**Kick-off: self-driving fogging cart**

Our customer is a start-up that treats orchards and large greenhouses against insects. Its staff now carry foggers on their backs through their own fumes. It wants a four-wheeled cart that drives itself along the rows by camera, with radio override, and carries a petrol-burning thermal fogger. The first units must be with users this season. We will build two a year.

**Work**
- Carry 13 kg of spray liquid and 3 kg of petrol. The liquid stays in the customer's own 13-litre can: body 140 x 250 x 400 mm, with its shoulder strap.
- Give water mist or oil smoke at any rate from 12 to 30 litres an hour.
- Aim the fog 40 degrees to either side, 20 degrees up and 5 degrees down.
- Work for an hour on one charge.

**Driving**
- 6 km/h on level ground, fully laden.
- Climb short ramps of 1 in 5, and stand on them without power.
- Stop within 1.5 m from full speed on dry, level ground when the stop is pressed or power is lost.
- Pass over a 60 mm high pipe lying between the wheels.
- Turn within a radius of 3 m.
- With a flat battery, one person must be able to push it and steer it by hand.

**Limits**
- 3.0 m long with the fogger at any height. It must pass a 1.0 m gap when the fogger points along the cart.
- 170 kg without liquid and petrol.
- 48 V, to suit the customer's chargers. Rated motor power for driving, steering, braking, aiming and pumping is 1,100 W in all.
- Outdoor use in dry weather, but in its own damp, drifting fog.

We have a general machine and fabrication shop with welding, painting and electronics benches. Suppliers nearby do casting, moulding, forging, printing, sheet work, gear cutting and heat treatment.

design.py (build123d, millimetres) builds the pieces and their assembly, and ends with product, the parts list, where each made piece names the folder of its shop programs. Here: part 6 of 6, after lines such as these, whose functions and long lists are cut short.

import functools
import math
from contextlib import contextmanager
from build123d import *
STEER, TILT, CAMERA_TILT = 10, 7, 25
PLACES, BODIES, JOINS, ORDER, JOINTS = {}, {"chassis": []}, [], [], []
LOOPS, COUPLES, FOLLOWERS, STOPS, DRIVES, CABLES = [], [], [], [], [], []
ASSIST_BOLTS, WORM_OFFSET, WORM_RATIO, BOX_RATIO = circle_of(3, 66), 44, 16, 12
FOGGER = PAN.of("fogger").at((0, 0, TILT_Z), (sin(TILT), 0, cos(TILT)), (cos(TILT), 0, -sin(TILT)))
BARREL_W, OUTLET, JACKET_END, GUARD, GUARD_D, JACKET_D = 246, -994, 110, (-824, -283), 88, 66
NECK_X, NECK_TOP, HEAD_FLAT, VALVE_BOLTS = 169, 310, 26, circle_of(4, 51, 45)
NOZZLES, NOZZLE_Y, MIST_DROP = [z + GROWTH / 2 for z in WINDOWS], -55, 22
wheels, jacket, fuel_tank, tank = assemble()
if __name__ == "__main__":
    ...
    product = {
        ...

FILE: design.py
        # Supply rails
        #   48 V, 52 A at most: four 12 V 20 Ah blocks in series, through the pack plug and the 63 A breaker, on 10 mm2; the contactor
        #     feeds the drive controller (40 A). Behind the breaker, the fuse block feeds the converter (15 A) and the charging socket (7.5 A)
        #   12 V, 37 A at most: the 40 A converter; the fuse block beside it feeds the steering bridge (18 A) and the control board (19 A),
        #     each through 20 A on 2.5 mm2. On the board: F1 10 A for pan and tilt (7.2 A), F2 7.5 A for the stop rail (5.2 A),
        #     F3 5 A for the service brake (3.6 A), F4 5 A for computer, microcontroller and the 5 V converters (2.8 A)
        #   12 V stop rail: from F2 through key switch and stop button; feeds the contactor's coil, the parking brake, the relay K1 before
        #     the pan and tilt drivers, the steering bridge's enable, pump and valves. On a stop, or without power, the parking brake's
        #     springs apply it; the service brake's driver stays live on a stop
        #   5 V, 2 x 2 A: one converter for each servo, the first also for receiver and the bridge's logic; the microcontroller's own regulator feeds the potentiometers
        #   6 V: the fogger's four cells, for its igniter
        # Drivers and inputs; no two sockets on the board are alike
        #   drive motor and Hall sensors: drive controller, 40 A; 9 mm cable through the deck and the motor shell
        #   parking brake: board Q4, 2 A, J12, released together with the contactor (Q1, J4); 4 mm cable under the deck
        #   steering motor: steering bridge, limited to 18 A; 8 mm cable up to the posts. Steering sensor: board J8; 3 mm cable
        #   service brake motor: board U3, 3.6 A, J5; 5 mm cable
        #   pan and tilt motors and their potentiometers: board U1 and U2, 3.6 A, J2; rear harness, terminal strip, 5 mm cables
        #   pump and liquid valve: board Q2, pulsed twice a second for 10 to 42 litres an hour; fuel valve: Q3; both by J2 and the terminal strip
        #   flame switch: J2, by the valves' cable. It holds Q5 on, in series with Q2, so the liquid stops with the flame; the microcontroller
        #     reads it too, and shuts the fuel
        #   camera servos: board J9; 4 mm cable up the mast. Cameras: the computer's USB. Computer: J11. Receiver: J10
        #   key switch and stop button: in series on J3; two-core 5 mm cables
        "cables": CABLES,
        "order": ORDER,
        "tolerances": {"together": [["Cradle lug", "Tilt sector"]]},  # the two are screwed together, and the dowel holes reamed through both
        "carries": [{"on": [tank], "newtons": 140}, {"on": [fuel_tank], "newtons": 32}],  # both tanks full
        "spec": {
            "grams": 152000,
            "size": [2550, None, None],
            "volts": 48,
            "watts": 1100,
            "flows": [
                {"of": "air", "in": FOGGER.point(NECK_X, 0, NECK_TOP - 20), "out": FOGGER.point(OUTLET + 5, 0, BARREL_W), "bore": 15},
                {"of": "water", "in": FOGGER.point(-305, NOZZLE_Y, BARREL_W), "out": FOGGER.point(OUTLET + 5, 0, BARREL_W), "bore": 3},
            ],
        },
        "show": [
            {"move": {"drive": 240, "steering": -STEER * BOX_RATIO, "tilt": 16, "camera tilt": -35}, "seconds": 1.2},
            {"move": {"drive": 400, "steering": -300, "tilt": 4}, "seconds": 0.8},
            {"move": {"drive": 640, "steering": -480, "pan": 42, "camera pan": -60}, "seconds": 1.2},
            {"move": {"drive": 1000, "steering": 200, "pan": -42, "tilt": -14, "camera pan": 60}, "seconds": 1.8},
            {"move": {"drive": 1080, "steering": 0, "pan": 0, "tilt": 0, "camera pan": 0, "camera tilt": 0}, "seconds": 1},
            {"move": {"brake": 17}, "seconds": 0.4},
        ],
    }
